Hand-over after the visit to an integrator who equips a copper-foil plant. He needs a driverless carrier that runs in any direction and lifts foil rolls by their shafts. Today the rolls go by crane, and the aisles leave no room to turn. Expect 30 vehicles a year.

**Load**
- One full roll, up to 600 mm across and 1,500 mm wide, plus one empty spool, up to 180 mm across and 300 kg; 3,000 kg together.
- Shaft journals are 60 to 90 mm thick. The roll's are free for pick-up 1,865 mm apart, the spool's 1,704 mm apart.
- The plant wants each roll's weight to within 10 kg.

**Stands**
- They hold the roll's shaft 1,050 to 1,500 mm above the floor. They are open from the floor up to the shaft, with 2,250 mm between posts.
- Lift 700 mm, in 10 s at full load. Shift the roll 50 mm to either side, also at full load.

**Vehicle**
- At most 2,000 mm long, 2,250 mm wide with everything at its end of travel, and 2,300 mm high.
- At most 2,500 kg empty, for the floor's sake.
- 1.4 m/s. Indoors, on a coated floor with steps and dips of up to 8 mm under one wheel.
- The docks are in place: two 48 V contacts, one above the other, 92 mm apart, their middle 262 mm above the floor, 100 A.

**Safety**
- ISO 3691-4 for driverless trucks. Nothing that comes down over the body may close to less than the 120 mm that ISO 13854 asks for a foot.
- If the vehicle dies with a roll up, staff must be able to lower the roll and tow the vehicle without its own battery.

The integrator links each vehicle to his traffic software by radio. He will also add a sensor of his own that rises with the roll, and wants somewhere to fasten it.

# The design

**Where the roll sits**

3,000 kg is 29.4 kN, more than the vehicle itself may weigh, so I settle the roll's place first. Carried in front, as on a fork truck, a 600 mm roll leaves 1,400 mm of the permitted length for the body. With an axle 150 mm behind the front edge, the roll pulls with 3,000 × 0.45 = 1,350 kg·m. The heaviest permitted body answers with 2,500 × 0.55 = 1,375 kg·m, and nothing is left for braking.

So the roll goes above the body. The deck is 500 mm high and drives in under the roll. Two arms reach forward from a mast at x = 338 mm, measured rearward from the body's middle, and the shaft lies at x = -180 mm. The spool lies in two cradles behind the mast, at x = 800 mm.

**Any direction, on a floor that isn't flat**

Four mecanum wheels would do it, but each would put about 13 kN on one or two small rollers, on a coated floor. I take two steered drive wheels on one diagonal and two twin-wheel castors on the other. The drive tyres are polyurethane, 300 × 120 mm.

Four rigid wheels would leave one in the air over an 8 mm dip, possibly a driven one. Springing all four would let the saddles sink under load. I therefore bolt both drive units and the front castor rigidly, and spring only the rear castor, with 10 mm of travel each way. Its coil is compressed by 26 mm at 299 N/mm, which gives 7.8 kN. Of the payload, if all of it lies in the saddles, the rigid three take about 14.7, 9.0 and 5.7 kN.

Each drive wheel has a 3 kW motor and a 30:1 planetary reducer. At 3,000 rpm the wheel turns at 100 rpm, so the vehicle runs at π × 0.3 × 100/60 = 1.57 m/s. Accelerating 5,200 kg at 1.2 m/s² against 1 kN of rolling drag takes 7.2 kN, or 540 N·m a wheel; the drive peaks at 620. The 16 N m spring brake gives 480 N·m at the wheel.

Turning a standing wheel is the hard case for the steering. With 18 kN on a 120 mm tyre and friction of 0.6, it needs 0.6 × 18,000 × 0.03 = 324 N·m. A 750 W motor through 50:1 and an 18:90 gear pair gives 450 rated and 900 peak. A crossed-roller slewing ring carries the yoke. The traction leads rise through its bore and lie above it as a spiral, which opens and closes over the ±95° range.

**Lifting**

An electric screw could lift this, but lowering a roll from a dead vehicle would then mean driving or unbraking a loaded screw. With oil, opening two small valves does it, and the same pump serves the side shift. So I use a single-acting cylinder, 90 mm bore and 350 mm stroke, under a crosshead with two leaf chains that double the travel.

Roll and moving frames weigh about 34 kN, so the ram pushes 68 kN: 68,000/6,362 = 10.7 MPa before friction, with the relief valve at 16. With the roll centred, each chain carries 17 kN; it breaks at 98. Shifted 50 mm, the roll can put 29.4 × 50/154 = 9.5 kN more on one chain, which leaves a factor of 3.7. How much of that the side rollers take must be worked out before release, and the chain sized for the rest. The pump's 15 l/min moves the ram at 39 mm/s and the carriage at 79, so 700 mm takes 8.9 s.

Four rollers of 88.4 mm run in two channels, 129 × 72 × 20 mm. The roll hangs 518 mm in front of them and bends the mast's foot with 15.2 kN·m; over both channels' 305,000 mm³ that is 50 MPa. The chains pull 451 mm behind the shaft, so the roller pairs, 420 mm apart, take 29.4 × 451/420 = 32 kN, or 16 kN a roller.

**Shifting and weighing**

The arms belong to one welded frame that hooks over the carriage plate on greased bronze pads and leans on two more below. One frame keeps both saddles in line; two separate arm shifts would need synchronising under a common shaft. The pads carry about 91 kN in all, since the roll's overhang presses on them at top and bottom. Nearly dry, at a friction of 0.2, they resist with 18 kN. A double-rod cylinder, 63 mm bore with 30 mm rods, gives 28 kN rated.

The arms are flame-cut from 45 mm plate. At the root, 242 mm behind the shaft, the section is 113 mm high: 14,700 × 242/95,800 = 37 MPa. Each saddle stands on two shear-beam cells of 2 t and touches nothing else. The fuller cell sees 59% of half the load, about 880 kg.

**Making 30 a year**

That number pays for no casting tools. Chassis, mast foot and carriage are laser-cut S355, welded, with critical bores and threads cut afterwards. Covers are folded sheet. The four rounded corners also hide two radio antennas, so they are vacuum formed in ABS over simple tools. Hubs, stub axles and sheaves are turned from C45, the steering gears hobbed from 42CrMo4. Motors, reducers, castors, cylinders, power pack, battery, drives, scanners and cells are bought.

**Hoses, leads and access**

Two hoses and one hybrid cable reach the carriage over a pulley on the crosshead; it bends the 16 mm hoses at a radius of 73 mm. Most electrical units sit on two plates behind lift-off side doors, the battery between the chassis spines.

The chassis is welded from the floor plate up. Castors and bench-built drive units go in next, then battery, power pack and equipment. The mast is dowelled and bolted down. The carriage, complete with shift frame and rear frame, is run into the channels from above before the crosshead, chains and top tie close them. The deck covers come last and unscrew for service.

**Check against the brief**

- Payload 3,000 kg: not fully shown. Arms and mast see 37 and 50 MPa, against at least 335 for S355 of their thickness, but the welds' fatigue and the chains under a shifted roll are still to be calculated; a proof load has still to confirm the welds.
- Roll 600 × 1,500 mm: met; about 330 mm is free round the shaft and 1,748 mm between the cable troughs. Spool 180 mm: met, with 104 mm from its shaft to the frame.
- Journals of 60 to 90 mm at both spacings: met; they rest on the flanks of both notches.
- Shaft at 1,050 to 1,500 mm: met. At the bottom the saddle's horns stand at 951 mm, below the shaft; at the top it lies at about 1,630 mm.
- Lift 700 mm in 10 s: met, 8.9 s by pump flow. Shift ±50 mm: met, 28 kN against 18.
- Weight within 10 kg: to be tested.
- Length 1,744 mm: met. Width 1,910 mm, or 2,010 mm swept over the whole shift: met, also between the stand's posts. Height 2,040 mm: met.
- Mass: met, 2,200 kg. Speed: met, 1.57 m/s, in any direction, since both drive wheels steer through ±95°.
- 8 mm under one wheel: met with a full roll, by 10 mm of castor travel; to be tested when empty. A bump spring inside the coil adds 800 N/mm. If it started after 5 mm, the castor would push with 7.8 + 2.4 + 2.4 = 12.6 kN at 8 mm up. That side of the empty vehicle weighs only about 11 kN, and about 12.3 kN with only the spool aboard, so its drive wheel would lift in both cases. The bump spring is therefore 107 mm long and starts at 8 mm: 7.8 + 2.4 = 10.2 kN just keeps the wheel down, which a trial has to confirm. In return, a hard stop pitches the vehicle further before the spring catches it.
- Dock contacts: met; two copper plates at that height and spacing, on a 125 A fuse.
- Foot gap: met on nominal sizes, 124 mm under the rear frame at its lowest, and about 130 mm under a 600 mm roll. Weld tolerances and the frame's sag under a spool have to be added up; if they exceed the 4 mm to spare, the rear frame must sit higher.
- ISO 3691-4: to be tested. Two scanners, safety edges all round and four stop buttons are there for it; the performance levels of the safety functions and the scanners' fields come first, on paper.
- Dead vehicle: lowering is met. A portable 24 V battery opens the holding valve while a knob on the power pack lets the roll down. Towing is met: that battery also lifts the wheels' brakes, and the end walls have towing holes. Unsteered, the vehicle could only follow the way its drive wheels happen to point, so the shaft of each steering motor ends in a 10 mm hexagon. With the end panel off, staff crank it with a socket through a hole in the end wall. A loaded wheel takes 324/(50 × 5) = 1.3 N·m before losses. The steering's own brake adds 3 N·m and needs no release, since the crank slips it: 4.3 N·m is 43 N on a 100 mm crank. A quarter turn of the wheel takes 63 turns, and the vehicle then runs straight until its wheels are cranked anew.
- Integrator's sensor: met; the carriage plate has a row of four M10 threads, 40 mm apart. The radio for his software is fitted.
- 30 a year: met by the choice of processes.

**What I trade away**

With only the spool aboard, the front castor is lightly loaded. I limit the ramps to 1.2 m/s², and to 0.8 with the lift raised; in a harder stop the vehicle pitches onto the bump spring. Those limits are estimates to be tested. The spring brakes can stop vehicle and spool at 2 × 480/0.15/2,500 = 2.6 m/s², so with the lift raised the safety controller holds travel to a creep of 0.3 m/s. Even if a stop turned all of that motion into tipping, it would raise the centre of mass by only 0.3²/(2 × 9.81) = 4.6 mm. That centre lies about 750 mm above the floor and 200 mm inside the rear wheels, and to go over them it must rise by √(750² + 200²) − 750 = 26 mm; its place is an estimate too, which the same tests must confirm. The rollers press hard on the channels, near 800 MPa by estimate. That is a lot for structural steel, so track wear needs an endurance test, and if the tracks roll out, the channels must be made of a harder steel. At full lift the hoses pass the head cover with only 5 mm to spare; if they rub in a trial, the pulley must move back. If motor torque alone held the steering's angle and failed on the move, the wheels could swing and the vehicle would leave its path. Each steering motor therefore has a 3 N·m spring brake, which makes it 40 mm longer and holds the wheel with 3 × 50 × 5 = 750 N·m, against the 324 that turn it when standing.

design.py (build123d, millimetres) builds the pieces and their assembly, and ends with product, the parts list, where each made piece names the folder of its shop programs. Its other words: bodies: what moves as one, the first standing still; joins: how the copies of a body hold; joints: a tree, each at 0 in the pose drawn; stops: copies that meet at the end of a range; couples: gears, screws, belts and cables; rolls: how it runs on the floor; springs: their two ends; cables: drawn only; order: each copy with the way it comes from, and how far; show: about six seconds of the product at work; along: threaded on before the wire is fixed; bends: pressed aside as the other moves; carries: the load of its use; yearly: how many are made in a year; spec: the ratings, loads, sizes and flows of such a product; drives: what moves each axis; tools: tool points with their payload. Part 1 of 6:

FILE: design.py
import math
from functools import cache

from build123d import *


# ---- Body. The charging face looks to -x; heights are above the floor.
BODY_X, BODY_Y, BODY_R = 779, 850, 100  # half length, half width, corner radius
DECK_Z, DECK_T, DECK_CHAMFER, DECK_SKIRT = 500, 3, 18, 43
SEAM_FRONT, SEAM_REAR, SEAM_GAP = -220, 245, 1  # edges of the black deck cover
PANEL_Z, PANEL_TOP = 166, 456
SHEET = 2  # doors, end panels and mast covers
DOOR_TOP, DOOR_FOOT = 500, 447  # half lengths
VENT_Z, VENT_A, VENT_B, VENT_PITCH, VENT_D = 304, 208, 57, 13, 5
LATCH_X, LATCH_Z, LATCH_L, LATCH_W = 418, 392, 90, 28
LATCH_D, LATCH_FLATS, CAM_DEPTH, CAM_T, CAM_L = 22, 20, 16.2, 4, 32  # quarter-turn latch, in a hole of 22.5 with two flats
STRIKE_T, STRIKE_Z, STRIKE_HOLES, PEG_X = 3, 326, (-12, 12), 330  # the door hangs on two pegs, and its cams turn in behind two strikes
DOOR_PULL_X, DOOR_PULL_Z, DOOR_PULL_SIZE = 365, 263, (78, 122)
DECK_PULL_SIZE, PULL_RIM, PULL_DEPTH = (95, 35), 4, 14
FRONT_PULLS, MIDDLE_PULLS = [(-498, -450), (-498, 450)], [(5, -207), (5, 207)]
END_PANEL_Y, END_SCREW_Y, END_SCREW_Z = 533, 315, (210, 375)
CHARGE_Z, CHARGE_BLOCK, CHARGE_PLATE, CHARGE_PITCH = 262, (310, 172, 20), (210, 35, 16), 92
CHARGE_SCREW_Y, CHARGE_PLATE_SCREW_Y, CHARGE_STANDOFF = 75, 80, 35
TERMINAL_D, TERMINAL_L, LUG_T, LUG_REACH, LUG_L = 16, 27, 3, 20, 22
BUMPER_X, BUMPER_Y, BUMPER_R, BUMPER_Z, BUMPER_H, BUMPER_W = 835, 889, 165, 97, 32, 28
SKIRT_Z, SKIRT_T = 122, 5
RAIL_INSET, RAIL_D, RAIL_WALL, EDGE_BAR_T = 30, 10, 2, 5  # the safety edge's rail, and the bar behind it
RAIL_H, EDGE_BAR_INSET = SKIRT_Z - BUMPER_Z, RAIL_INSET + RAIL_D

# Corner panels, measured from the body's sharp corner
FIELD_DEPTH, FIELD_Z, PANEL_WALL, FORM_R = 3, (197, 425), 3.5, 4  # they are vacuum formed, over a tool whose edges have that radius
FIELD_SIDE, FIELD_END = (265, 292, 254), (262, 284, 284)  # how far the field reaches at its foot, at its widest and at its top
LIGHT_Z, LIGHT_H, LIGHT_REACH = 384, 15, 175
POCKET_Z, POCKET_DEPTH, POCKET_FLAT, POCKET_REACH, POCKET_SLOPE = (270, 354), 22, 98, (180, 150), 20
BUTTON_Z, SIDE_BUTTON, END_BUTTON = 310, 134, 123
BUTTON_HOLE, NOTCH_D, NOTCH_R = 22.3, 3.2, 11.35  # IEC 60947-5-1 panel hole, 24.1 over its notch
BOSS_SIDE, BOSS_END, BOSS_Z, BOSS_HOLE = 228, 232, (230, 392), 7.5
SIDE_SPACER_L, END_SPACER_L = 55, 50
PEEP_W, PEEP_Z, PEEP_H, PEEP_R = 62, 177, 48, 4
CORNER_FOOT, CORNER_TOP, CORNER_END = BODY_X - DOOR_FOOT - 2, BODY_X - DOOR_TOP - 2, BODY_Y - END_PANEL_Y - 2
CORNER_EDGE = [(CORNER_FOOT, PANEL_Z), (CORNER_FOOT, PANEL_Z + 10), (CORNER_TOP, PANEL_TOP - 10), (CORNER_TOP, PANEL_TOP)]  # along the door

# ---- Welded chassis
FLOOR_Z, FLOOR_T, WALL = 45, 20, 12
FLOOR_TOP, WALL_TOP = FLOOR_Z + FLOOR_T, DECK_Z - DECK_T
END_X, SIDE_Y, SPINE_Y = 705, 770, 280  # inner faces
CORNER_CUT = 82
CROSS_X, CROSS_TOP = (-135, 310), 485  # on the +y side; the other side is turned half round
BULKHEAD_X, BULKHEAD_TOP = (165, 475), 330
BEARER_X, BEARER_W, BEARER_T = (-205, 225), 60, 10
REAR_BEARER_X, SEAM_BEARER_W = 500, 80  # behind the mast, and from there under the rear decks' seam
NOTCHES_X = (*BEARER_X, REAR_BEARER_X)
WELL_R = 182
SERVICE_X, FAN_X, FAN_PITCH = 185, -30, 105
SCANNER_OUT, SCANNER_Z, SCANNER_H, SCANNER_R, SCANNER_T, ANTENNA_R = 80, 149, 91, 37, 4, 26
RACK_X, RACK_Y, RACK_SIZE, RACK_T, RACK_STANDOFF = 90, 530, (410, 440), 6, 40
BATTERY_X, BATTERY_SIZE = -330, (600, 480, 300)
PACK_X, PACK_FEET = 596, (140, 470)
STRAP_X = 60
SHACKLE_Y, SHACKLE_Z, SHACKLE_D = 480, 455, 30  # holes for lifting and towing
ISOLATOR_X, ISOLATOR_Z, ISOLATOR_HOLES = -30, 410, (-34, 34)
SPINE_WINDOW, CROSS_WINDOW, WINDOW_SILL = (-120, 150, 30), (25, 140, 20), 290  # from, to, corner radius

# ---- Wheels
DRIVE_X, DRIVE_Y, CASTOR_X, CASTOR_Y = -420, 575, 510, 575
CASTOR_H, CASTOR_D, CASTOR_TREAD, CASTOR_TRAIL, CASTOR_HOLES = 260, 200, 80, 55, (160, 120)
SHELF_T, SHELF_W, SHELF_TIP = 25, 220, 140
# The drive wheels and the front castor are rigid, so they share the load. The rear castor is sprung, with 7.8 kN: with only the rear station loaded
# all four stay on the floor on the controller's ramps, 1.2 m/s2, and 0.8 with the lift raised. In a harder stop the bump spring catches the pitch.
CASTOR_TRAVEL, CARRIER_T, GUIDE_SHELF_Z, DROOP_X, DROOP_D = 10, 25, 320, 92, 16
PLUNGER_D, PLUNGER_BORE, PLUNGER_FLOOR, BUSH_D, BUSH_L = 90, 78, 35, 95, 40
GUIDE_D, GUIDE_SPIGOT, GUIDE_TOP, GUIDE_CAP_T, GUIDE_HOLES = 125, 110, 455, 15, (110, 110)
SPRING_OD, SPRING_WIRE, SPRING_COILS, SPRING_FREE = 76, 14, 5.5, 161
BUMP_D, BUMP_L = 40, 107
PLUNGER_Z = CASTOR_H + CARRIER_T
GUIDE_Z, GUIDE_SHELF_TOP, SPRING_Z = PLUNGER_Z + CASTOR_TRAVEL, GUIDE_SHELF_Z + SHELF_T, PLUNGER_Z + PLUNGER_FLOOR
SPRING_L, PLUNGER_L, DROOP_L = GUIDE_TOP - SPRING_Z, GUIDE_TOP - GUIDE_Z - 5, GUIDE_SHELF_TOP + CASTOR_TRAVEL - PLUNGER_Z
WHEEL_D, WHEEL_W, RIM_D, RIM_BORE, WEB_T = 300, 120, 250, 214, 40
WHEEL_PCD, WHEEL_SPIGOT = 106, 56
WHEEL_BEARING, STUB_NECK = (35, 80, 21), 44  # ball bearing 6307: bore, outside, width
CHEEK_Y, CHEEK_T, CHEEK_BORE, CHEEK_PCD, CHEEK_R = 72, 20, 150, 176, 100
YOKE_Z, YOKE_T, YOKE_X, YOKE_TAB, YOKE_SLOT = 310, 15, 98, 175, 54
MODULE, GEAR_TEETH, PINION_TEETH, BACKLASH = 3, 90, 18, 0.15
GEAR_W, GEAR_BOSS, GEAR_BORE, PINION_W, PINION_BORE = 22, 3, 100, 36, 22
GEAR_CENTRES = MODULE * (GEAR_TEETH + PINION_TEETH) / 2
RING_BORE, RING_OD, RING_H, RING_PCD, RING_HOLES = 115, 240, 28, (139, 217), 12  # bolted crossed roller bearing 115 x 240 x 28
RING_Z = YOKE_Z + YOKE_T + GEAR_W + GEAR_BOSS
RING_REGISTER, RING_SEAT, DRIVE_PLATE_T = RING_OD + 0.06, 3, 25  # the ring's register and its depth
RING_RELIEF, RING_GAP = 190, 2  # the plate is cut back over the inner ring, which turns
DRIVE_PLATE_Z = RING_Z + RING_H - RING_SEAT
DRIVE_PLATE_TOP = DRIVE_PLATE_Z + DRIVE_PLATE_T
LEDGE_W, LEDGE_L, LEDGE_SCREW, LEDGE_PITCH = 100, 190, 70, 70  # the screws stand so far from the wall
DRIVE_BAY = END_X + DRIVE_X  # from the steering axis to the end wall, and to the cross wall
DRUM_D, DRUM_WALL, DRUM_TOP, DRUM_HOLES = 98, 4, 478, [(-36, 10), (36, 10)]
TRAY_Y, TRAY_R, TRAY_T, TRAY_FOOT, TRAY_H = 15, 130, 3, 20, 55
SPIRAL_R, SPIRAL_START, SPIRAL_SWEEP = (55, 108), 90, 560  # the traction leads lie round the drum like a clock spring
STEER_RANGE, STEER_STOP_R, STEER_STOP_ANGLE, STEER_STOP_D, STEER_STOP_L = 95, 158, 108, 30, 67
GEARMOTOR_NOSE, GEARMOTOR_HOLES = 70, (100, 84)
GEARMOTOR_AXIS, STEER_BRAKE_L, CRANK_HEX, CRANK_HOLE = 40, 40, 10, 24  # the motor's height over the drive plate, its brake, its shaft's end and the hole before that
WHEEL_RATIO = 30

# ---- Mast
MAST_X, MAST_Y, MAST_TOP = 338, 157, 1910  # middle of the channels, tips of their flanges
CHANNEL_W, CHANNEL_H, CHANNEL_T = 129, 72, 20
WEB_Y, MAST_BACK = MAST_Y + CHANNEL_H, MAST_X + CHANNEL_W / 2
SEAT_T = 25  # mast seat and mast foot
FOOT_TOP = FLOOR_TOP + 2 * SEAT_T
COVER_X, COVER_Y, COVER_CHAMFER, COVER_TOP = (270, 465), 337, 20, 1764
HEAD_TOP, HEAD_R, WINDOW_TOP = 1966, 65, 1816
HEAD_RIB_Z, RIB_PITCH, RIB_Y, RIB_SIDE_X = 1773, 573, 247, (326, 419)
HOOD_X, HOOD_L, HOOD_W, HOOD_H, LAMP_X = 320, 112, 120, 74, 352
BARREL_Z, BARREL_D, BARREL_L, ROD_D, RAM_HOLES = 480, 108, 650, 70, (96, 130)
ANCHOR_BAR_Z = 935
SHEAVE_Z, CHAIN_Y, AXLE_D = 1340, 77, 40
CHAIN_PITCH, CHAIN_H, CHAIN_W, CHAIN_PIN, CHAIN_PIN_L = 19.05, 18, 27, 8, 29.6  # leaf chain ISO 4347 LH1244
CHAIN_ROUND, CHAIN_LEG = 22, 7  # links in a turn of the sheave, and hanging on each side
CHAIN_R = CHAIN_PITCH / 2 / math.sin(math.pi / CHAIN_ROUND)
SHEAVE_FLANGE_D, SHEAVE_GROOVE = 142, 31.5  # ISO 4347
CROSSHEAD_SIZE, CROSSHEAD_BELOW, CROSSHEAD_BACK = (90, 112, 105), 60, 50  # the axle lies so far from its underside and its back
PULLEY_X, PULLEY_Z, HOSE_R, HOSE_D, HOSE_PITCH, PULLEY_FORK = 358, 1475, 73, 16, 20, 40  # at full lift the hoses stand inside the head cover
WIRE_X, WIRE_Y = 345, -365
LIFT = (-10, 690)  # at its lowest the rear frame stays 124 above the deck: ISO 13854 asks 120 for a foot
TIE_T, STOP_SCREW_L, PEDESTAL_WALL, SPIGOT_D = 20, 40, 8, 50
BACK_PLATE_Z, HOSE_CLIP_Y, HOSE_CLIP_Z, HOSE_RISE_X, TRUNK_D = 470, 45, 580, 431, 8
RAM_PIPE_X, RAM_PIPE_FOOT, FITTING_DEPTH, HOSE_END_L = -58, 470, 14, 45
LIFT_PIPE, LEAK_PIPE = (16, 2, 40, -124, 575), (10, 1.5, 25, -95, 540)  # diameter, wall, bend, y of its drop, height of its port
SWITCH_X, SWITCH_Z, SWITCH_HOLES = 312, 725, (-14, 14)
PENDANT_X, PENDANT_Z, PENDANT_LEAD_Y, PENDANT_TAIL = 411, 1005, 24, 116
COIL_Z, COIL_R, COIL_PITCH, COIL_TURNS = 590, 20, 7, 34  # the pendant's coiled lead, which pulls out to 2.5 m

# ---- Carriage and shift frame; heights are above the frame's lower edge
CARRIAGE_Z = 686
PLATE_X, PLATE_T, PLATE_Y, PLATE_FOOT, PLATE_TOP = 222, 25, 462, 4, 458
PLATE_BACK = PLATE_X + PLATE_T
BRACKET_Y, BRACKET_T = 125, 25
ROLLER_D, ROLLER_STUB = 88.4, 45
ROLLER_H = (50, MAST_TOP + TIE_T - STOP_SCREW_L - LIFT[1] - ROLLER_D / 2 - CARRIAGE_Z)  # the upper pair ends on the stop screws
SILL_H, LINTEL_H = 86, 344
FRAME_X, FRAME_D, FRAME_TOP = 167, 50, 491
FRAME_BACK = FRAME_X + FRAME_D
TOP_BEAM, LOW_BEAM, STILE_W, STRUT_D = 60, 85, 35, 40
STILE_END, STILE_FLARE, STILE_LANDS = 70, 50, (20, TOP_BEAM + 8)
STILE_BEVEL = 18  # weld preparation
STILE_Y, STILE_L = PLATE_Y + STILE_W / 2, FRAME_TOP - TOP_BEAM - LOW_BEAM
STRUT_Y = STILE_Y + STILE_END / 2
SHIFT, SHIFT_BLOCK, SHIFT_H, SHIFT_HALF, SHIFT_ROD = 50, 75, 391, 316, 30
SHIFT_X = PLATE_X - SHIFT_BLOCK / 2
SHIFT_BORE = 63
ROD_END, ROD_END_PLAY = 422, 0.2  # a thrust bolt in each end of the rod is set to its stile
PAD_Y, PAD_L, PAD_T, LOW_PAD_Y, LOW_PAD_H = 312, 300, 6, 350, 42
TONGUE_T, TONGUE_H = 23, 24  # the plate's top is milled to this, which cleans up any plate of EN 10029 class A
PAD_SLOT, PAD_LEG, LOW_PAD_T = TONGUE_T + 0.4, 22, PLATE_X - FRAME_BACK
PAD_W, PAD_CHAMFER, GROOVE_W, GROOVE_DEPTH, TOP_GROOVE_L, BACK_GROOVE_L, BACK_GROOVE_Z = 34, 5, 6, 1.5, 200, 280, -8.5
WIRE_PLATE_T, CARRIAGE_RACK_T = 5, 4
HOOK_HALF, HOOK_Y, HOOK_L, HOOK_T, HOOK_PLATE_T = 710, 345, 270, 10, 20
HOOK_H, HOOK_LAND, HOOK_NIPPLE_Y = 29, 3, 50  # the plate stands over the lip by a weld's width
HOOK_BACK = PLATE_BACK + 5.7 + HOOK_T
KEEPER_Y, KEEPER_L, KEEPER_H, KEEPER_GAP = 255, 100, 102, 3
PIPE_X, PIPE_Y, PIPE_D, PIPE_WALL, PIPE_BEND, PIPE_ANGLE, PIPE_SLANT = 192, 48, 12, 1.5, 45, 45, 75
SHIFT_WIRE_X, SHIFT_WIRE_H, SHIFT_ENCODER_Y = 204, 305, 366
SPARE_Y, SPARE_H, SPARE_PITCH = -150, 185, 40  # a row of four threads for a further sensor
ARM_Y, ARM_T, ARM_TIP, ARM_SEAT = 910, 45, -325, 112
NOTCH_X, NOTCH_H, HORN_H = -180, 221, 275
CELL_X, CELL_L, CELL_H, CELL_SHIM = (-161, 6), 130, 32, 4  # the fixed end of each shear beam
CELL_HOLES, CELL_LOAD = (15.8, 41.2), 117.4  # from that end
SADDLE_FOOT = ARM_SEAT + CELL_SHIM + CELL_H + 2.5
REAR_X, REAR_Y, REAR_TOP, REAR_FOOT, REAR_TUBE = 666, 872, 442, -52, (60, 50, 4)
REAR_POST_Y, REAR_MIDDLE_Y, REAR_POST_H, REAR_POST_L = 390, 97, -8, 400
LINK_H, LINK_W, LINK_T = (32, 362), 56, 20
CRADLE_T, CRADLE_TIP, CRADLE_NOTCH, CRADLE_SEAM, CRADLE_SLIT = 40, 909, 800, 95, 8
CLIP_Y, LEAD_CLIP_H, TRUNK_CLIP_H = 165, 160, 135
BEAM_CLIP_Y, BEAM_CLIP_H = (515, 760), 30  # the load cells' leads run along the lower beam
SUM_BOARD, SUM_Y, SUM_H = (90, 70), 274, 288
VALVE_BOARD = (130, 90)
BOARD_T, BOARD_R, BOARD_STANDOFF = 1.6, 3, 8

# ---- Standard fasteners, by thread
PITCH = {3: 0.5, 4: 0.7, 5: 0.8, 6: 1, 8: 1.25, 10: 1.5, 12: 1.75, 16: 2, 20: 2.5}
CLEAR = {3: 3.4, 4: 4.5, 5: 5.5, 6: 6.6, 8: 9, 10: 11, 12: 13.5, 16: 17.5, 20: 22}
CAP_HEAD = {3: (5.5, 2.5), 4: (7, 3), 5: (8.5, 4), 6: (10, 5), 8: (13, 6), 10: (16, 8), 12: (18, 10), 16: (24, 14), 20: (30, 17)}
BUTTON_HEAD = {4: (7.6, 2.2, 2.5), 5: (9.5, 2.75, 3), 6: (10.5, 3.3, 4)}
NUT = {8: (13, 6.8), 12: (18, 10.8), 16: (24, 14.8)}

# ---- P-clips, as sold
CLIP_W, CLIP_T, CLIP_BEND, CLIP_HOLE = 12, 0.8, 1.5, 5.3  # the steel band: width, thickness, inner radius of the upper leg's bend, screw hole
CLIP_LINER, CLIP_WIDE = 1.5, 14.4  # the rubber: thickness under the band, width over all
LEADS_D = 12  # a bundle of thin leads
CLIP_SCREW = {TRUNK_D: 12.5, LEADS_D: 13.5, HOSE_D: 14.5}  # from the bundle's axis to the screw; the legs end 6 further on
CLIP_RUBBER = {TRUNK_D: (4.7, 281), LEADS_D: (5.9, 289), HOSE_D: (7, 294)}  # straight on the lower leg, and degrees round the loop
CLIP_WALL, CLIP_LEGS = CLIP_LINER + CLIP_T, 2 * CLIP_T + 0.2

# ---- Grease nipple DIN 71412 A, as sold
GREASE_NIPPLE_D = 6  # thread, major diameter
GREASE_NIPPLE_DEEP = 5.5  # length of the thread
GREASE_NIPPLE_AF = 7  # hexagon, across flats
GREASE_NIPPLE_BODY = 3  # height of the hexagon
GREASE_NIPPLE_ANGLE = 0  # the head's lean from the thread's axis
GREASE_NIPPLE_Z = 3  # height at which the head's axis leaves the thread's
GREASE_NIPPLE_OUT = 0  # along the head's axis to its foot
GREASE_NIPPLE_HEAD = 6.5  # diameter of the head's bead, which the coupler grips

UP, DOWN = (Align.CENTER, Align.CENTER, Align.MIN), (Align.CENTER, Align.CENTER, Align.MAX)
X, Y, Z = Vector(1, 0, 0), Vector(0, 1, 0), Vector(0, 0, 1)
SIDES = (-1, 1)
CUT = Mode.SUBTRACT


def grid(dx, dy):
    return [(i * dx / 2, j * dy / 2) for i in SIDES for j in SIDES]


def polar(d, count, start=0):
    return [(d / 2 * math.cos(a), d / 2 * math.sin(a)) for a in (math.radians(start + k * 360 / count) for k in range(count))]


def facing(x, y, z, way):
    """A place on a face that looks along way: a screw's head stands out that way, a hole goes in against it."""
    return Location(Plane((x, y, z), x_dir=X if abs(way.X) < 0.1 else Z.cross(way), z_dir=way))


# ---- Hole patterns that two pieces share
END_MID, SIDE_MID, SPINE_MID = END_X + WALL / 2, SIDE_Y + WALL / 2, SPINE_Y + WALL / 2
DECK_END_Y, BEARER_SCREW_Y = 638, 440
DECK_SIDE_X = (-256, BEARER_X[0] + 17, BEARER_X[1] - 17, 290)
DECK_SPINE_X = 560
FRONT_DECK_HOLES = [p for s in SIDES for p in ((-END_MID, s * DECK_END_Y), (DECK_SIDE_X[0], s * SIDE_MID))]
MIDDLE_DECK_HOLES = [(x, s * y) for x in DECK_SIDE_X[1:3] for y in (SPINE_MID, SIDE_MID) for s in SIDES]  # through a bearer into a wall
BEARER_HOLES = [(x, s * BEARER_SCREW_Y) for x in DECK_SIDE_X[1:3] for s in SIDES]
REAR_DECK_HOLES = [(END_MID, DECK_END_Y), (DECK_SIDE_X[3], SIDE_MID), (DECK_SPINE_X, SPINE_MID)]
REAR_BEARER_HOLES = [(REAR_BEARER_X, s * y) for s in SIDES for y in (SPINE_MID, SIDE_MID)] + [(END_MID, 0)]
FOOT_HOLES = grid(196, 160) + grid(196, 400)
FOOT_DOWELS = [(0, -110), (0, 110)]
BATTERY_HOLES = grid(480, BATTERY_SIZE[1] + 40)
RACK_HOLES = grid(RACK_SIZE[0] - 24, RACK_SIZE[1] - 24)
CHEEK_HOLES, WHEEL_HOLES = polar(CHEEK_PCD, 6), polar(WHEEL_PCD, 8)
RING_INNER, RING_OUTER = [polar(d, RING_HOLES, 15) for d in RING_PCD]
YOKE_HOLES, YOKE_DOWELS = [(x, y) for x, y in RING_INNER if abs(y) < CHEEK_Y - 15], polar(RING_PCD[0], 2)  # the four threads over the cheeks stay empty
LEDGE_HOLES = [(LEDGE_SCREW, k * LEDGE_PITCH) for k in (-1, 0, 1)]
DRIVE_PLATE_HOLES = [(s * (DRIVE_BAY - x), y) for s in SIDES for x, y in LEDGE_HOLES]
MOTOR_HOLES = [(x, y - GEAR_CENTRES) for x, y in grid(*GEARMOTOR_HOLES)]
EYE_HOLES, TRAY_HOLES = [(s * 182 - 3, -35) for s in SIDES], polar(150, 4, 45)  # the unit's centre of mass lies midway between the eyes, 160 below them
EDGE_SCREW_Z, EDGE_LEAD_Y = BUMPER_Z + RAIL_H / 2, 690
EDGE_SCREWS = [(x, s * BUMPER_Y, s * Y) for s in SIDES for x in (40, 340, 640)] + [(BUMPER_X, 320 * k, X) for k in range(-2, 3)]  # on the bumper's face, and its way
STEER_STOPS = [(s * STEER_STOP_R * math.sin(math.radians(STEER_STOP_ANGLE)), STEER_STOP_R * math.cos(math.radians(STEER_STOP_ANGLE))) for s in SIDES]
TIE_HOLES = grid(CHANNEL_W - CHANNEL_T, 2 * MAST_Y + CHANNEL_H)
ROLLER_Y = 185
SHIFT_HOLES = [(s * y, SHIFT_H + h) for s in SIDES for y in (110, 280) for h in (-27, 27)]
CARRIAGE_RACK_HOLES = [(y, h) for y in (212, 392) for h in (106, 356)]
SUM_HOLES, VALVE_HOLES = grid(80, 60), grid(120, 80) + [(-8, -23), (-8, 38)]
SUM_COVER_HOLES = [(SUM_Y + 50, SUM_H + h) for h in (-35, 35)]
BOX_Z, BOX_SIZE, BOX_HOLES, SOCKET_H = 235, (96, 32, 44), (-38, 38), 10
BOX_PORTS, BOX_PORT_X, EDGE_PORT_Y = [(0, 12), (-20, 8), (20, 8), (-39, 8), (39, 8)], -20, 30  # along the box, and thread: trunk M12, the others M8
SENSOR_BOX, SENSOR_BOX_SIZE, SENSOR_BOX_HOLES = (364, 196), (46, 22, 110), (-63, 63)
AMPLIFIER, AMPLIFIER_SIZE, AMPLIFIER_HOLES = (266, 152), (50, 20, 36), (-31, 31)
SENSOR_PORTS = grid(24, 44) + grid(24, 88) + [(-12, 0), (12, 0)]
SHIFT_ENCODER_HOLES, WIRE_EYE_HOLES = (-30, 30), (-12, 12)
SCANNER_HOLES, BRACKET_Z = (-18, 18), 215
EDGE_LEAD_Z, SCANNER_LEAD_Z, COVER_LEAD = 108, 175, (430, 606)
COVER_LEAD_D, RACK_LEAD_D = 10, 24
PEG_Z = PANEL_TOP - SHEET - 5
SENSOR_Y, SENSOR_H, SENSOR_HOLES = 200, 245, (-40, 40)
CAMERA_X, CAMERA_HOLES = 342, (-57, 57)
ENCODER_HOLES = (370, 400)
PAD_HOLES, LOW_PAD_HOLES, KEEPER_HOLES, LINK_HOLES = (-120, 120), (-70, 70), (-30, 30), (-15, 15)
SPOOL_SENSOR_H, SPOOL_SENSOR_OUT, SPOOL_SENSOR_DROP = (226, 242), 81, 112
HOSE_CLIPS = [(-HOSE_CLIP_Y, -1, HOSE_D), (HOSE_CLIP_Y, 1, HOSE_D), (0, 1, TRUNK_D)]  # y, the way to the screw, diameter
CARRIAGE_CLIPS = [(CLIP_Y, TRUNK_CLIP_H, -1, TRUNK_D), (-CLIP_Y, LEAD_CLIP_H, 1, LEADS_D), (CLIP_Y, LEAD_CLIP_H, 1, LEADS_D)]  # y, height, the way to the screw, diameter
TROUGH_X, TROUGH_L, TROUGH_H, TROUGH_HOLES = -100, 290, 66, (-110, 110)
PIPE_OFFSET = 2 * PIPE_BEND * (1 - math.cos(math.radians(PIPE_ANGLE))) + PIPE_SLANT * math.sin(math.radians(PIPE_ANGLE))
PIPE_DROP = 2 * PIPE_BEND * math.sin(math.radians(PIPE_ANGLE)) + PIPE_SLANT * math.cos(math.radians(PIPE_ANGLE))
PIPE_TOP, PIPE_FOOT, PIPE_LEG = 346, 126, 70

# Electrical units on the two equipment plates: (x, y) on the plate, width, length, height, rows and number of plugs in a row, cooling fins
TRACTION_DRIVE, STEERING_DRIVE, PUMP_DRIVE = ((-150, 70), 80, 220, 150, (2, 6), 14), ((-150, -125), 70, 110, 110, (2, 4), 7), ((145, 70), 80, 220, 150, (2, 5), 14)
FIRST_CONTACTOR, CHARGE_CONTACTOR, SECOND_CONTACTOR = [((x, -125), 60, 90, 100, (1, 3), 0) for x in (-70, 2, 74)]
FUSE, BUS = ((145, -125), 60, 110, 55, (2, 3), 0), ((-45, 70), 60, 220, 60, (2, 8), 0)
CHOPPER, SERVICE_SOCKET, RECOVERY = ((50, 10), 80, 90, 120, (2, 2), 7), ((70, 140), 50, 90, 100, (1, 3), 0), ((14, 140), 45, 90, 100, (1, 4), 0)
RESISTOR = ((100, 0), 80, 330, 45, (3, 1), 0)  # on the floor plate, which takes its heat
CONTROLLER, SAFETY, CONVERTER = ((145, 70), 80, 220, 140, (2, 8), 14), ((45, 70), 70, 220, 110, (2, 9), 0), ((-50, 120), 60, 130, 90, (1, 6), 8)
RADIO, TERMINALS_24, RELEASE_RELAY = ((145, -125), 45, 110, 80, (1, 3), 0), ((-80, -25), 50, 80, 60, (2, 4), 0), ((-90, -145), 40, 80, 90, (1, 5), 0)
VALVE_RELAY, KEY_RELAY = ((-25, -25), 45, 80, 90, (1, 3), 0), ((93, -125), 40, 80, 90, (1, 4), 0)
VALVE_OUTPUTS, VALVE_INPUTS = [(16 * k, -34) for k in range(-3, 1)], [(-40, 34), (15, 34)]  # plugs on the valve board
CELL_PLUGS, SUM_PLUG = [(-24, 15 * k - 22.5) for k in range(4)], (30, 0)  # plugs on the summing board
VALVE_BOARD_AT = (0, -145)
POWER_UNITS = [TRACTION_DRIVE, STEERING_DRIVE, PUMP_DRIVE, FIRST_CONTACTOR, SECOND_CONTACTOR, CHARGE_CONTACTOR, FUSE, BUS, CHOPPER, SERVICE_SOCKET, RECOVERY]
CONTROL_UNITS = [TRACTION_DRIVE, STEERING_DRIVE, CONTROLLER, SAFETY, CONVERTER, RADIO, TERMINALS_24, VALVE_RELAY, KEY_RELAY, RELEASE_RELAY]


def unit_holes(units):
    return [(x, y + s * (length / 2 + 8)) for (x, y), _, length, *_ in units for s in SIDES]


# ---- Shared features
def corner_edges(points, closed):
    """Lines through points; a third number rounds that corner."""
    spots, ends = [Vector(p[0], p[1]) for p in points], []
    for k, p in enumerate(points):
        here = spots[k]
        if len(p) > 2 and p[2]:
            a, b = (spots[k - 1] - here).normalized(), (spots[(k + 1) % len(spots)] - here).normalized()
            half = math.radians(a.get_angle(b)) / 2
            back = p[2] / math.tan(half)
            ends.append((here + a * back, here + (a + b).normalized() * (p[2] / math.sin(half) - p[2]), here + b * back))
        else:
            ends.append((here, None, here))
    edges = [Edge.make_three_point_arc(*e) for e in ends if e[1] is not None]
    pairs = zip(ends, ends[1:] + ends[:1] * closed)
    return edges + [Edge.make_line(a[2], b[0]) for a, b in pairs if (a[2] - b[0]).length > 1e-6]


def outline(*points):
    """A closed profile."""
    area = sum(a[0] * b[1] - a[1] * b[0] for a, b in zip(points, points[1:] + points[:1]))
    face = Face(Wire(corner_edges(points if area > 0 else points[::-1], True)))
    return face if face.normal_at().Z > 0 else -face


def folded(points, t):
    """The section of a sheet of thickness t that lies to the left of the line through points; inside bend radius t."""
    spots = [Vector(*p) for p in points]
    left = [Z.cross(b - a).normalized() for a, b in zip(spots, spots[1:])]
    near, far = [points[0]], [tuple(spots[0] + left[0] * t)[:2]]
    for spot, a, b in zip(spots[1:], left, left[1:]):
        outside = a.cross(b).Z > 0
        near.append((spot.X, spot.Y, 2 * t if outside else t))
        far.append((*tuple(spot + (a + b) * (t / (1 + a.dot(b))))[:2], t if outside else 2 * t))
    return outline(*near, points[-1], tuple(spots[-1] + left[-1] * t)[:2], *far[::-1])


def setback(t):
    """How far before the crease a 45 degree bend begins."""
    return 2 * t * math.tan(math.pi / 8)


def circles(spots, d):
    with Locations(*spots):
        Circle(d / 2, mode=CUT)


def window(x0, x1, y0, y1, r):
    with Locations(((x0 + x1) / 2, (y0 + y1) / 2)):
        RectangleRounded(abs(x1 - x0), abs(y1 - y0), r, mode=CUT)


def block(x0, x1, y0, y1, z0, z1, mode=Mode.ADD):
    with Locations(((x0 + x1) / 2, (y0 + y1) / 2, (z0 + z1) / 2)):
        Box(abs(x1 - x0), abs(y1 - y0), abs(z1 - z0), mode=mode)


def disc(d, z0, z1, spots=((0, 0),), mode=Mode.ADD):
    with Locations(*[(x, y, min(z0, z1)) for x, y in spots]):
        Cylinder(d / 2, abs(z1 - z0), align=UP, mode=mode)


def holes(places, d, depth):
    with Locations(*places):
        Cylinder(d / 2, depth, align=DOWN, mode=CUT)


def stubs(places, d, height):
    with Locations(*places):
        Cylinder(d / 2, height, align=UP)


def tapped(places, d, depth):
    """Blind threads: the core hole runs three pitches further and ends in the drill's point."""
    core, deep = (d - PITCH[d]) / 2, depth + 3 * PITCH[d]
    tool = Solid.revolve(Plane.XZ * outline((0, 0), (d / 2, 0), (d / 2, -depth), (core, -depth), (core, -deep), (0, -deep - core * math.tan(math.radians(31)))), 360, Axis.Z)
    with Locations(*places):
        add(tool, mode=CUT)


def countersunk(places, depth):
    """Holes for ISO 10642 M6 screws, whose heads lie 0.5 under the face."""
    tool = Solid.revolve(Plane.XZ * outline((0, 0), (7.22, 0), (3.3, -3.92), (3.3, -depth), (0, -depth)), 360, Axis.Z)
    with Locations(*places):
        add(tool, mode=CUT)


def turned(*points):
    """A half section (radius, height) to revolve about z."""
    return Plane.XZ * outline(*points)


def hexagon(across):
    return Face(Wire.make_polygon(polar(across / math.cos(math.pi / 6), 6)))


def gear_outline(teeth):
    """Involute teeth of 20 degrees, the first on +x."""
    pitch_r = MODULE * teeth / 2
    base, root, tip = pitch_r * math.cos(math.radians(20)), pitch_r - 1.25 * MODULE, pitch_r + MODULE
    involute = lambda r: math.tan(math.acos(min(base / r, 1))) - math.acos(min(base / r, 1))
    half = lambda r: (math.pi * MODULE / 2 - BACKLASH) / (2 * pitch_r) + involute(pitch_r) - involute(r)
    at = lambda r, a: Vector(r * math.cos(a), r * math.sin(a))
    start, step, edges = max(base, root), 2 * math.pi / teeth, []
    for middle in (k * step for k in range(teeth)):
        for s in SIDES:
            edges.append(Edge.make_three_point_arc(*[at(r, middle + s * half(r)) for r in (start, start + 0.45 * (tip - start), tip)]))
            if base > root:
                edges.append(Edge.make_line(at(root, middle + s * half(base)), at(base, middle + s * half(base))))
        edges.append(Edge.make_three_point_arc(at(tip, middle - half(tip)), at(tip, middle), at(tip, middle + half(tip))))
        edges.append(Edge.make_three_point_arc(at(root, middle + half(start)), at(root, middle + step / 2), at(root, middle + step - half(start))))
    face = Face(Wire(edges))
    return face if face.normal_at().Z > 0 else -face


def frame_outline(out):
    """The chassis in plan, so far outside the inner faces of its walls."""
    x, y, cut = END_X + out, SIDE_Y + out, CORNER_CUT + out * (2 - math.sqrt(2))
    return outline((x, y - cut), (x - cut, y), (cut - x, y), (-x, y - cut), (-x, cut - y), (cut - x, -y), (x - cut, -y), (x, cut - y))


# ======== Chassis frame
def make_floor_plate():
    with BuildPart() as p:
        with BuildSketch():
            add(frame_outline(WALL + 10))
            circles([(s * x, s * y) for s in SIDES for x, y in ((DRIVE_X, DRIVE_Y), (CASTOR_X, CASTOR_Y))], 2 * WELL_R)
            circles([(BATTERY_X + x, y) for x, y in BATTERY_HOLES], 12)
            circles([(PACK_X + x, y) for x, y in grid(*PACK_FEET)], 8)
            circles([(s * (RACK_X + x), s * (RACK_Y + y)) for s in SIDES for x, y in RACK_HOLES], 6)
            circles([(STRAP_X, 0)], 6)
            circles(unit_holes([RESISTOR]), 5)
            circles([(MAST_X + x, y) for x, y in FOOT_HOLES], 26)  # room for the taps and the screws' tips
        extrude(amount=FLOOR_T)
    return p.part


def make_mast_seat():
    with BuildPart() as p:
        with BuildSketch():
            RectangleRounded(256, 530, 10)
            circles(FOOT_HOLES, 20)
            circles(FOOT_DOWELS, 16)
        extrude(amount=SEAT_T)
    return p.part


def bearer_notches():
    with Locations(*[(x, WALL_TOP) for x in NOTCHES_X]):
        Rectangle(BEARER_W + 1, 2 * BEARER_T, mode=CUT)


def deck_threads(spots):
    """M6 in a wall's top edge, for the deck screws; under a bearer they start in its notch."""
    tapped([(x, 0, WALL_TOP - BEARER_T * any(abs(x - b) < BEARER_W / 2 for b in NOTCHES_X)) for x in spots], 6, 15)


def make_spine():
    with BuildPart() as p:
        with BuildSketch(Plane.XZ):
            add(outline((-END_X, FLOOR_TOP), (END_X, FLOOR_TOP), (END_X, WALL_TOP), (-END_X, WALL_TOP)))
            bearer_notches()
            window(*SPINE_WINDOW[:2], WINDOW_SILL, 460, SPINE_WINDOW[2])  # harness
            window(520, 660, 360, 460, 30)
        extrude(amount=WALL / 2, both=True)
        deck_threads([*DECK_SIDE_X[1:3], REAR_BEARER_X, DECK_SPINE_X])
    return p.part


def make_bulkhead():
    with BuildPart() as p:
        with BuildSketch(Plane.YZ):
            add(outline((-SPINE_Y, FLOOR_TOP), (SPINE_Y, FLOOR_TOP), (SPINE_Y, BULKHEAD_TOP), (-SPINE_Y, BULKHEAD_TOP)))
        extrude(amount=WALL)
    return p.part


def make_cross_wall():
    with BuildPart() as p:
        with BuildSketch(Plane.YZ):
            add(outline((0, FLOOR_TOP), (SIDE_Y - SPINE_Y - WALL, FLOOR_TOP), (SIDE_Y - SPINE_Y - WALL, CROSS_TOP), (0, CROSS_TOP)))
            window(*CROSS_WINDOW[:2], WINDOW_SILL, 455, CROSS_WINDOW[2])  # steering and corner cables
            window(233, 323, 410, CROSS_TOP + 30, 15)  # traction cables
        extrude(amount=WALL)
    return p.part


def make_end_wall():
    half = SIDE_Y - CORNER_CUT
    with BuildPart() as p:
        with BuildSketch(Plane.YZ):
            add(outline((-half, FLOOR_TOP), (half, FLOOR_TOP), (half, WALL_TOP), (-half, WALL_TOP)))
            window(-58, 58, 190, 340, 15)  # charging leads in front, air and the lowering knob behind
            with Locations((0, WALL_TOP)):
                Rectangle(SEAM_BEARER_W + 1, 2 * BEARER_T, mode=CUT)
            circles([(s * y, z) for s in SIDES for y, heights in ((END_SCREW_Y, END_SCREW_Z), (BODY_Y - BOSS_END, BOSS_Z)) for z in heights], 6)
            circles([(s * CHARGE_SCREW_Y, CHARGE_Z) for s in SIDES], 8)
            circles([(s * SHACKLE_Y, SHACKLE_Z) for s in SIDES], SHACKLE_D)
            circles([(s * (DRIVE_Y - GEAR_CENTRES), DRIVE_PLATE_TOP + GEARMOTOR_AXIS) for s in SIDES], CRANK_HOLE)  # the steering of a dead vehicle is cranked through here
        extrude(amount=WALL / 2, both=True)
        tapped([(0, s * DECK_END_Y, WALL_TOP) for s in SIDES] + [(0, 0, WALL_TOP - BEARER_T)], 6, 15)
    return p.part


def side_wall(side):
    half = END_X - CORNER_CUT
    with BuildPart() as p:
        with BuildSketch(Plane.XZ):
            add(outline((-half, FLOOR_TOP), (half, FLOOR_TOP), (half, WALL_TOP), (-half, WALL_TOP)))
            bearer_notches()
            window(side * (SERVICE_X - 105), side * (SERVICE_X + 105), 190, 440, 30)
            circles([(side * FAN_X, VENT_Z)], 114)
            circles([(side * FAN_X + x, VENT_Z + z) for x, z in grid(FAN_PITCH, FAN_PITCH)], 4)
            circles([(s * (BODY_X - BOSS_SIDE), z) for s in SIDES for z in BOSS_Z], 6)
            circles([(s * LATCH_X + x, STRIKE_Z) for s in SIDES for x in STRIKE_HOLES] + [(s * PEG_X, PEG_Z) for s in SIDES], 6)
            if side > 0:
                circles([(ISOLATOR_X, ISOLATOR_Z)], 52)
                circles([(ISOLATOR_X + x, ISOLATOR_Z) for x in ISOLATOR_HOLES], CLEAR[5])
        extrude(amount=WALL / 2, both=True)
        deck_threads([*DECK_SIDE_X, REAR_BEARER_X])
    return p.part


def make_near_wall():
    return side_wall(-1)


def make_far_wall():
    return side_wall(1)


def make_corner_wall():
    half = CORNER_CUT / math.sqrt(2)
    with BuildPart() as p:
        with BuildSketch(Plane.YZ):
            add(outline((-half, FLOOR_TOP), (half, FLOOR_TOP), (half, CROSS_TOP), (-half, CROSS_TOP)))
            window(-38, 38, 292, 405, 12)  # leads of the buttons and the light
            circles([(0, EDGE_LEAD_Z), (0, SCANNER_LEAD_Z)], 18)
            circles([(0, BOX_Z + z) for z in BOX_HOLES], 4)
            circles([(y, BRACKET_Z) for y in SCANNER_HOLES], 6)
        extrude(amount=WALL)
    return p.part


def shelf_outline():
    """From the cross wall to the end wall, where it narrows to pass the corner's leads."""
    start, end = CROSS_X[1] + WALL - CASTOR_X, END_X - CASTOR_X
    half = [(start, SHELF_W / 2), (105, SHELF_W / 2, 20), (145, SHELF_TIP / 2, 20), (end, SHELF_TIP / 2)]
    return outline(*half, *[(x, -y, *r) for x, y, *r in half[::-1]])


def make_castor_shelf():
    with BuildPart() as p:
        with BuildSketch():
            add(shelf_outline())
            circles(grid(*CASTOR_HOLES), CLEAR[16])
        extrude(amount=SHELF_T)
    return p.part


def make_guide_shelf():
    with BuildPart() as p:
        with BuildSketch():
            add(shelf_outline())
            circles([(0, 0)], GUIDE_SPIGOT + 1)
            circles(grid(*GUIDE_HOLES), 12)
            circles([(s * DROOP_X, 0) for s in SIDES], CLEAR[16])
        extrude(amount=SHELF_T)
    return p.part


def make_drive_ledge():
    """Its wall lies on x = 0."""
    with BuildPart() as p:
        with BuildSketch():
            add(outline((0, -LEDGE_L / 2), (LEDGE_W, -LEDGE_L / 2, 10), (LEDGE_W, LEDGE_L / 2, 10), (0, LEDGE_L / 2)))
            circles(LEDGE_HOLES, 16)
        extrude(amount=-SHELF_T)
    return p.part


def make_deck_bearer():
    with BuildPart() as p:
        with BuildSketch():
            RectangleRounded(BEARER_W, 2 * (SIDE_Y + WALL + 8), 3)
            offset = DECK_SIDE_X[1] - BEARER_X[0]
            circles([(offset, s * y) for s in SIDES for y in (SPINE_MID, SIDE_MID)], 9)
            circles([(offset, s * BEARER_SCREW_Y) for s in SIDES], 6)
        extrude(amount=-BEARER_T)
    return p.part


def make_rear_bearer():
    """It lies in notches of five walls, and carries both rear decks behind the mast and along their seam."""
    front, back, side, tail = REAR_BEARER_X - BEARER_W / 2, REAR_BEARER_X + BEARER_W / 2, SIDE_Y + WALL + 8, END_X + WALL + 8
    half = [(front, side, 3), (back, side, 3), (back, SEAM_BEARER_W / 2, 40), (tail, SEAM_BEARER_W / 2, 3)]
    with BuildPart() as p:
        with BuildSketch():
            add(outline(*half, *[(x, -y, r) for x, y, r in half[::-1]]))
        extrude(amount=-BEARER_T)
        countersunk([(x, y, 0) for x, y in REAR_BEARER_HOLES], BEARER_T)
    return p.part


def edge_trim(opening):
    """It is glued over the sill of a wall's window, whose middle is the origin, and keeps the harness off the cut edge."""
    start, end, r = opening
    with BuildPart() as p:
        with BuildSketch(Plane.YZ):
            half = [(WALL / 2, 0), (WALL / 2, -12), (WALL / 2 + 2.5, -12), (WALL / 2 + 2.5, 2.5, 2)]
            add(outline(*half, *[(-y, *rest) for y, *rest in half[::-1]]))
        extrude(amount=(end - start) / 2 - r - 1, both=True)
    return p.part


def make_earthing_strap():
    """It hangs under the floor plate and trails on the floor, since the tyres insulate."""
    with BuildPart() as p:
        extrude(Plane.XZ * folded([(-12, -3), (15, -3), (45, -FLOOR_Z), (80, -FLOOR_Z)], 3), amount=12.5, both=True)
        disc(CLEAR[6], -3, 0, mode=CUT)
    return p.part


# ======== Bumper
def make_bumper_skirt():
    with BuildPart() as p:
        with BuildSketch():
            RectangleRounded(2 * (BUMPER_X - BUMPER_W), 2 * (BUMPER_Y - BUMPER_W), BUMPER_R - BUMPER_W)
            add(frame_outline(WALL), mode=CUT)
            Rectangle(BUMPER_X, 2 * BUMPER_Y, align=(Align.MAX, Align.CENTER), mode=CUT)
            circles([(BODY_X - 58, s * (BODY_Y - 64)) for s in SIDES], 84)  # a scanner's optics are wiped through here
        extrude(amount=SKIRT_T)
    return p.part


def bumper_band(outer, inner, z0, z1, mode=Mode.ADD):
    """Half way round the vehicle, between two insets from the bumper's face."""
    with BuildSketch(Plane.XY.offset(z0)) as band:
        for inset, how in ((outer, Mode.ADD), (inner, CUT)):
            RectangleRounded(2 * (BUMPER_X - inset), 2 * (BUMPER_Y - inset), BUMPER_R - inset, mode=how)
        with Locations((1, 0)):
            Rectangle(2 * BUMPER_X, 4 * BUMPER_Y, align=(Align.MAX, Align.CENTER), mode=CUT)
    extrude(band.sketch, amount=z1 - z0, mode=mode)


def edge_screws(inset, z=RAIL_H / 2):
    return [facing(*(Vector(x, y, z) - way * inset), way) for x, y, way in EDGE_SCREWS]


def make_edge_bar():
    """It is welded under the skirt and backs the safety edge over its whole height."""
    with BuildPart() as p:
        bumper_band(EDGE_BAR_INSET, EDGE_BAR_INSET + EDGE_BAR_T, 0, RAIL_H)
        holes(edge_screws(EDGE_BAR_INSET), 5, EDGE_BAR_T)
        holes([facing(BUMPER_X - EDGE_BAR_INSET, EDGE_LEAD_Y, RAIL_H / 2, X)], 9, EDGE_BAR_T)
    return p.part


def make_edge_rail():
    with BuildPart() as p:
        bumper_band(RAIL_INSET, EDGE_BAR_INSET, 0, RAIL_H)
        bumper_band(RAIL_INSET + RAIL_WALL, EDGE_BAR_INSET - RAIL_WALL, RAIL_WALL, RAIL_H - RAIL_WALL, CUT)
        bumper_band(RAIL_INSET - 1, RAIL_INSET + RAIL_WALL, 5, RAIL_H - 5, CUT)
        holes(edge_screws(EDGE_BAR_INSET - RAIL_WALL), CLEAR[5], RAIL_WALL)
        holes([facing(BUMPER_X - EDGE_BAR_INSET + RAIL_WALL, EDGE_LEAD_Y, RAIL_H / 2, X)], 9, RAIL_WALL)
    return p.part


def make_safety_edge():
    """Its foot is drawn into the rail."""
    lip = RAIL_INSET + RAIL_WALL
    with BuildPart() as p:
        with BuildSketch():
            RectangleRounded(2 * BUMPER_X, 2 * BUMPER_Y, BUMPER_R)
        extrude(amount=BUMPER_H)
        fillet(p.edges().filter_by(Plane.XY), 12)
        for inset, start in ((RAIL_INSET, 0), (BUMPER_W, RAIL_H)):
            with BuildSketch(Plane.XY.offset(start)):
                RectangleRounded(2 * (BUMPER_X - inset), 2 * (BUMPER_Y - inset), BUMPER_R - inset)
            extrude(amount=BUMPER_H, mode=CUT)
        split(bisect_by=Plane.YZ.offset(1))
        bumper_band(RAIL_INSET, lip, 5, RAIL_H - 5)
        bumper_band(lip, lip + 3, RAIL_WALL, RAIL_H - RAIL_WALL)
    return p.part


# ======== Deck
DECK_INSET = DECK_CHAMFER + setback(DECK_T)  # from the skirt to where the top is flat


def deck_flange(plane, half, start, end):
    """The chamfer and skirt along one edge, half away from the middle."""
    way = math.copysign(1, half)
    line = [(half, -DECK_SKIRT), (half, -DECK_CHAMFER), (half - way * DECK_CHAMFER, 0), (half - way * (DECK_INSET + 5), 0)]
    extrude(plane.offset(start) * folded(line[:: int(way)], DECK_T), amount=end - start, dir=plane.z_dir)

def pull_cutouts(spots, size, r):
    with Locations(*spots):
        RectangleRounded(size[0] - 2 * PULL_RIM, size[1] - 2 * PULL_RIM, r, mode=CUT)


def make_front_deck():
    x, y, r = BODY_X - DECK_INSET, BODY_Y - DECK_INSET, BODY_R - DECK_INSET
    seam = SEAM_FRONT - SEAM_GAP
    with BuildPart() as p:
        with BuildSketch():
            add(outline((seam, -y), (seam, y), (-x, y, r), (-x, -y, r)))
            circles(FRONT_DECK_HOLES, 8)
            pull_cutouts(FRONT_PULLS, DECK_PULL_SIZE, 2)
        extrude(amount=-DECK_T)
        deck_flange(Plane.XZ, -BODY_X, BODY_R - BODY_Y, BODY_Y - BODY_R)
        for s in SIDES:
            deck_flange(Plane.YZ, s * BODY_Y, BODY_R - BODY_X, seam)
    return p.part


def make_middle_deck():
    y, tongue = BODY_Y - DECK_INSET, COVER_X[0] - 2
    with BuildPart() as p:
        with BuildSketch():
            add(outline((SEAM_FRONT, -y), (SEAM_REAR, -y), (SEAM_REAR, -COVER_Y), (tongue, -COVER_Y), (tongue, COVER_Y), (SEAM_REAR, COVER_Y), (SEAM_REAR, y), (SEAM_FRONT, y)))
            circles(MIDDLE_DECK_HOLES + BEARER_HOLES, 8)
            pull_cutouts(MIDDLE_PULLS, DECK_PULL_SIZE, 2)
        extrude(amount=-DECK_T)
        for s in SIDES:
            deck_flange(Plane.YZ, s * BODY_Y, SEAM_FRONT, SEAM_REAR)
    return p.part


def make_far_deck():
    x, y, r = BODY_X - DECK_INSET, BODY_Y - DECK_INSET, BODY_R - DECK_INSET
    seam, mast_x, mast_y = SEAM_REAR + SEAM_GAP, COVER_X[1] + 2, COVER_Y + 2
    with BuildPart() as p:
        with BuildSketch():
            add(outline((seam, y), (seam, mast_y), (mast_x, mast_y, 20), (mast_x, SEAM_GAP / 2), (x, SEAM_GAP / 2), (x, y, r)))
            circles(REAR_DECK_HOLES, 8)
        extrude(amount=-DECK_T)
        deck_flange(Plane.XZ, BODY_X, BODY_R - BODY_Y, -SEAM_GAP / 2)
        deck_flange(Plane.YZ, BODY_Y, seam, BODY_X - BODY_R)
    return p.part


def make_near_deck():
    with BuildPart() as p:
        add(make_far_deck())
        mirror(about=Plane.XZ, mode=Mode.REPLACE)
    return p.part


def corner_cap(inner, flat, outer, height):
    """A quarter ring that carries a folded chamfer round a corner; it is welded in and ground flush."""
    with BuildPart() as p:
        revolve(Rot(0, 0, -45) * turned((inner, 0), (flat, 0), (outer, flat - outer), (outer, -height), (inner, -height)), Axis.Z, 90)
    return p.part


def make_deck_corner():
    return corner_cap(BODY_R - DECK_INSET, BODY_R - DECK_CHAMFER, BODY_R, DECK_SKIRT)


def flush_pull(size, r, panel):
    inner = (size[0] - 2 * PULL_RIM - 0.4, size[1] - 2 * PULL_RIM - 0.4)
    with BuildPart() as p:
        with BuildSketch():
            RectangleRounded(*size, r + PULL_RIM)
        extrude(amount=1.5)
        with BuildSketch():
            RectangleRounded(*inner, r)
        extrude(amount=-PULL_DEPTH)
        with BuildSketch(Plane.XZ):
            for s in SIDES:
                add(outline((s * (inner[0] / 2 - 1), -panel), (s * (inner[0] / 2 + 0.7), -panel), (s * (inner[0] / 2 - 1), -panel - 8)))
        extrude(amount=4, both=True)
        with BuildSketch(Plane.XY.offset(1.5)):
            RectangleRounded(inner[0] - 3, inner[1] - 3, max(r - 1.5, 1))
        extrude(amount=-PULL_DEPTH, mode=CUT)
    return p.part


def make_deck_pull():
    return flush_pull(DECK_PULL_SIZE, 2, DECK_T)


def make_door_pull():
    return flush_pull(DOOR_PULL_SIZE, 33, SHEET)


# ======== Doors and end panels; the outer face lies at z = 0, y is the height
def vent_holes():
    """Rings of holes about the middle, inside an ellipse."""
    rings = [(0, 0)] + [p for k in range(1, VENT_A // VENT_PITCH + 1) for p in polar(2 * k * VENT_PITCH, 6 * k)]
    return [(x, VENT_Z + y) for x, y in rings if (x / VENT_A) ** 2 + (y / VENT_B) ** 2 <= 1]


def panel_flanges(top, foot, top_reach, foot_reach):
    """Stiffening flanges along the top and the foot."""
    extrude(Plane.YZ * folded([(PANEL_TOP, -top_reach), (PANEL_TOP, 0), (PANEL_TOP - 10, 0)], SHEET), amount=top, both=True)
    extrude(Plane.YZ * folded([(PANEL_Z + 10, 0), (PANEL_Z, 0), (PANEL_Z, -foot_reach)], SHEET), amount=foot, both=True)


DOOR_REACH = BODY_Y - SIDE_Y - WALL  # both of the door's flanges bear on the wall


def double_d(d, flats):
    return Face(Wire.make_circle(d / 2)) & Face.make_rect(d, flats)


@cache
def make_door():
    low, high = PANEL_Z + 10, PANEL_TOP - 10
    with BuildPart() as p:
        with BuildSketch():
            add(outline((-DOOR_FOOT, low), (DOOR_FOOT, low), (DOOR_TOP, high), (-DOOR_TOP, high)))
            circles(vent_holes(), VENT_D)
            with Locations(*[(s * LATCH_X, LATCH_Z) for s in SIDES]):
                add(double_d(LATCH_D + 0.5, LATCH_FLATS + 0.2), mode=CUT)
            pull_cutouts([(s * DOOR_PULL_X, DOOR_PULL_Z) for s in SIDES], DOOR_PULL_SIZE, 33)
        extrude(amount=-SHEET)
        panel_flanges(DOOR_TOP, DOOR_FOOT, DOOR_REACH, DOOR_REACH)
    return p.part


def make_latch():
    """Its barrel stands at the origin; the lever lies along +x, up to the button that frees it."""
    with BuildPart() as p:
        with BuildSketch():
            with Locations(((LATCH_L - LATCH_W) / 2, 0)):
                SlotOverall(LATCH_L, LATCH_W)
        extrude(amount=4)
        chamfer(p.edges().group_by(Axis.Z)[-1], 2)
        disc(14, 4, 7, [(LATCH_L - LATCH_W + 1, 0)])
        extrude(double_d(LATCH_D, LATCH_FLATS), amount=0.1 - CAM_DEPTH)
        disc(12.1, -CAM_DEPTH, 4, mode=CUT)
    return p.part


def make_latch_lever():
    """It tips up out of its shell before it is turned; here it lies on top"""
    with BuildPart() as p:
        with BuildSketch(Plane.XY.offset(4.1)):
            with Locations((22.5, 0)):
                SlotOverall(62, 17)
        extrude(amount=4)
        chamfer(p.edges().group_by(Axis.Z)[-1], 1)
        disc(12, -CAM_DEPTH, 4.1)
        block(-4, 4, -4, 4, 0.3 - CAM_DEPTH - CAM_T, -CAM_DEPTH)
        disc(6, -CAM_DEPTH - CAM_T, -6, mode=CUT)
    return p.part


def make_latch_nut():
    with BuildPart() as p:
        extrude(hexagon(27), amount=-5)
        disc(LATCH_D, -5, 0, mode=CUT)
    return p.part


def make_latch_cam():
    """Shut, it points along -y; its flanks are bevelled, to ride onto the strike."""
    with BuildPart() as p:
        with BuildSketch():
            add(outline((-10, 10, 6), (10, 10, 6), (10, -CAM_L, 4), (-10, -CAM_L, 4)))
            Rectangle(8.1, 8.1, mode=CUT)
        extrude(amount=-CAM_T)
        with BuildSketch(Plane.XZ.offset(12)):
            for s in SIDES:
                add(outline((s * 5, 0), (s * 10, 0), (s * 10, -1.5)))
        extrude(amount=CAM_L, mode=CUT)
    return p.part


def make_latch_strike():
    """Its foot lies on z = 0, its screws on y = 0."""
    out, tip = DOOR_REACH - CAM_DEPTH + STRIKE_T, LATCH_Z - STRIKE_Z - 20
    with BuildPart() as p:
        extrude(Plane.YZ * folded([(-9, 0), (22, 0), (22, out - STRIKE_T), (tip, out - STRIKE_T)], STRIKE_T), amount=22, both=True)
        disc(CLEAR[6], 0, STRIKE_T, [(x, 0) for x in STRIKE_HOLES], CUT)
    return p.part


def end_panel(charging):
    with BuildPart() as p:
        with BuildSketch():
            with Locations((0, (PANEL_Z + PANEL_TOP) / 2)):
                Rectangle(2 * END_PANEL_Y, PANEL_TOP - PANEL_Z - 20)
            circles([(s * END_SCREW_Y, z) for s in SIDES for z in END_SCREW_Z], 8)
            if charging:
                with Locations((0, CHARGE_Z + 6)):
                    RectangleRounded(CHARGE_BLOCK[0] + 6, CHARGE_BLOCK[1] + 6, 3, mode=CUT)
        extrude(amount=-SHEET)
        panel_flanges(END_PANEL_Y, END_PANEL_Y, 18, 14)
    return p.part


def make_front_panel():
    return end_panel(True)


def make_rear_panel():
    return end_panel(False)


def make_charging_block():
    with BuildPart() as p:
        with BuildSketch():
            with Locations((0, 6)):
                Rectangle(*CHARGE_BLOCK[:2])
            circles([(s * CHARGE_SCREW_Y, 0) for s in SIDES], CLEAR[8])
            circles(grid(2 * CHARGE_PLATE_SCREW_Y, CHARGE_PITCH), CLEAR[6])
            circles([(0, s * CHARGE_PITCH / 2) for s in SIDES], TERMINAL_D + 1)
            circles([(0, 0)], 31)
        extrude(amount=CHARGE_BLOCK[2])
    return p.part


def make_charging_plate():
    with BuildPart() as p:
        Box(*CHARGE_PLATE, align=UP)
        tapped([facing(k * CHARGE_PLATE_SCREW_Y, 0, 0, -Z) for k in (-1, 0, 1)], 6, 10)
    return p.part


def make_terminal_sleeve():
    """It passes freely through the block, so the screw presses copper on copper: lug, sleeve, plate."""
    r = TERMINAL_D / 2
    with BuildPart() as p:
        revolve(turned((CLEAR[6] / 2, 0), (r - 0.3, 0), (r, 0.3), (r, TERMINAL_L - 0.3), (r - 0.3, TERMINAL_L), (CLEAR[6] / 2, TERMINAL_L)), Axis.Z)
    return p.part


def make_cable_lug():
    with BuildPart() as p:
        with BuildSketch():
            with Locations((LUG_REACH / 2, 0)):
                SlotOverall(LUG_REACH + TERMINAL_D, TERMINAL_D)
            circles([(0, 0)], 6.4)
        extrude(amount=LUG_T)
        disc(11, LUG_T, LUG_L, [(LUG_REACH, 0)])
    return p.part


def make_dock_sensor():
    with BuildPart() as p:
        disc(30, -20, 20)
        disc(36, 20, 24)
        disc(22, 23, 24, mode=CUT)
    return p.part
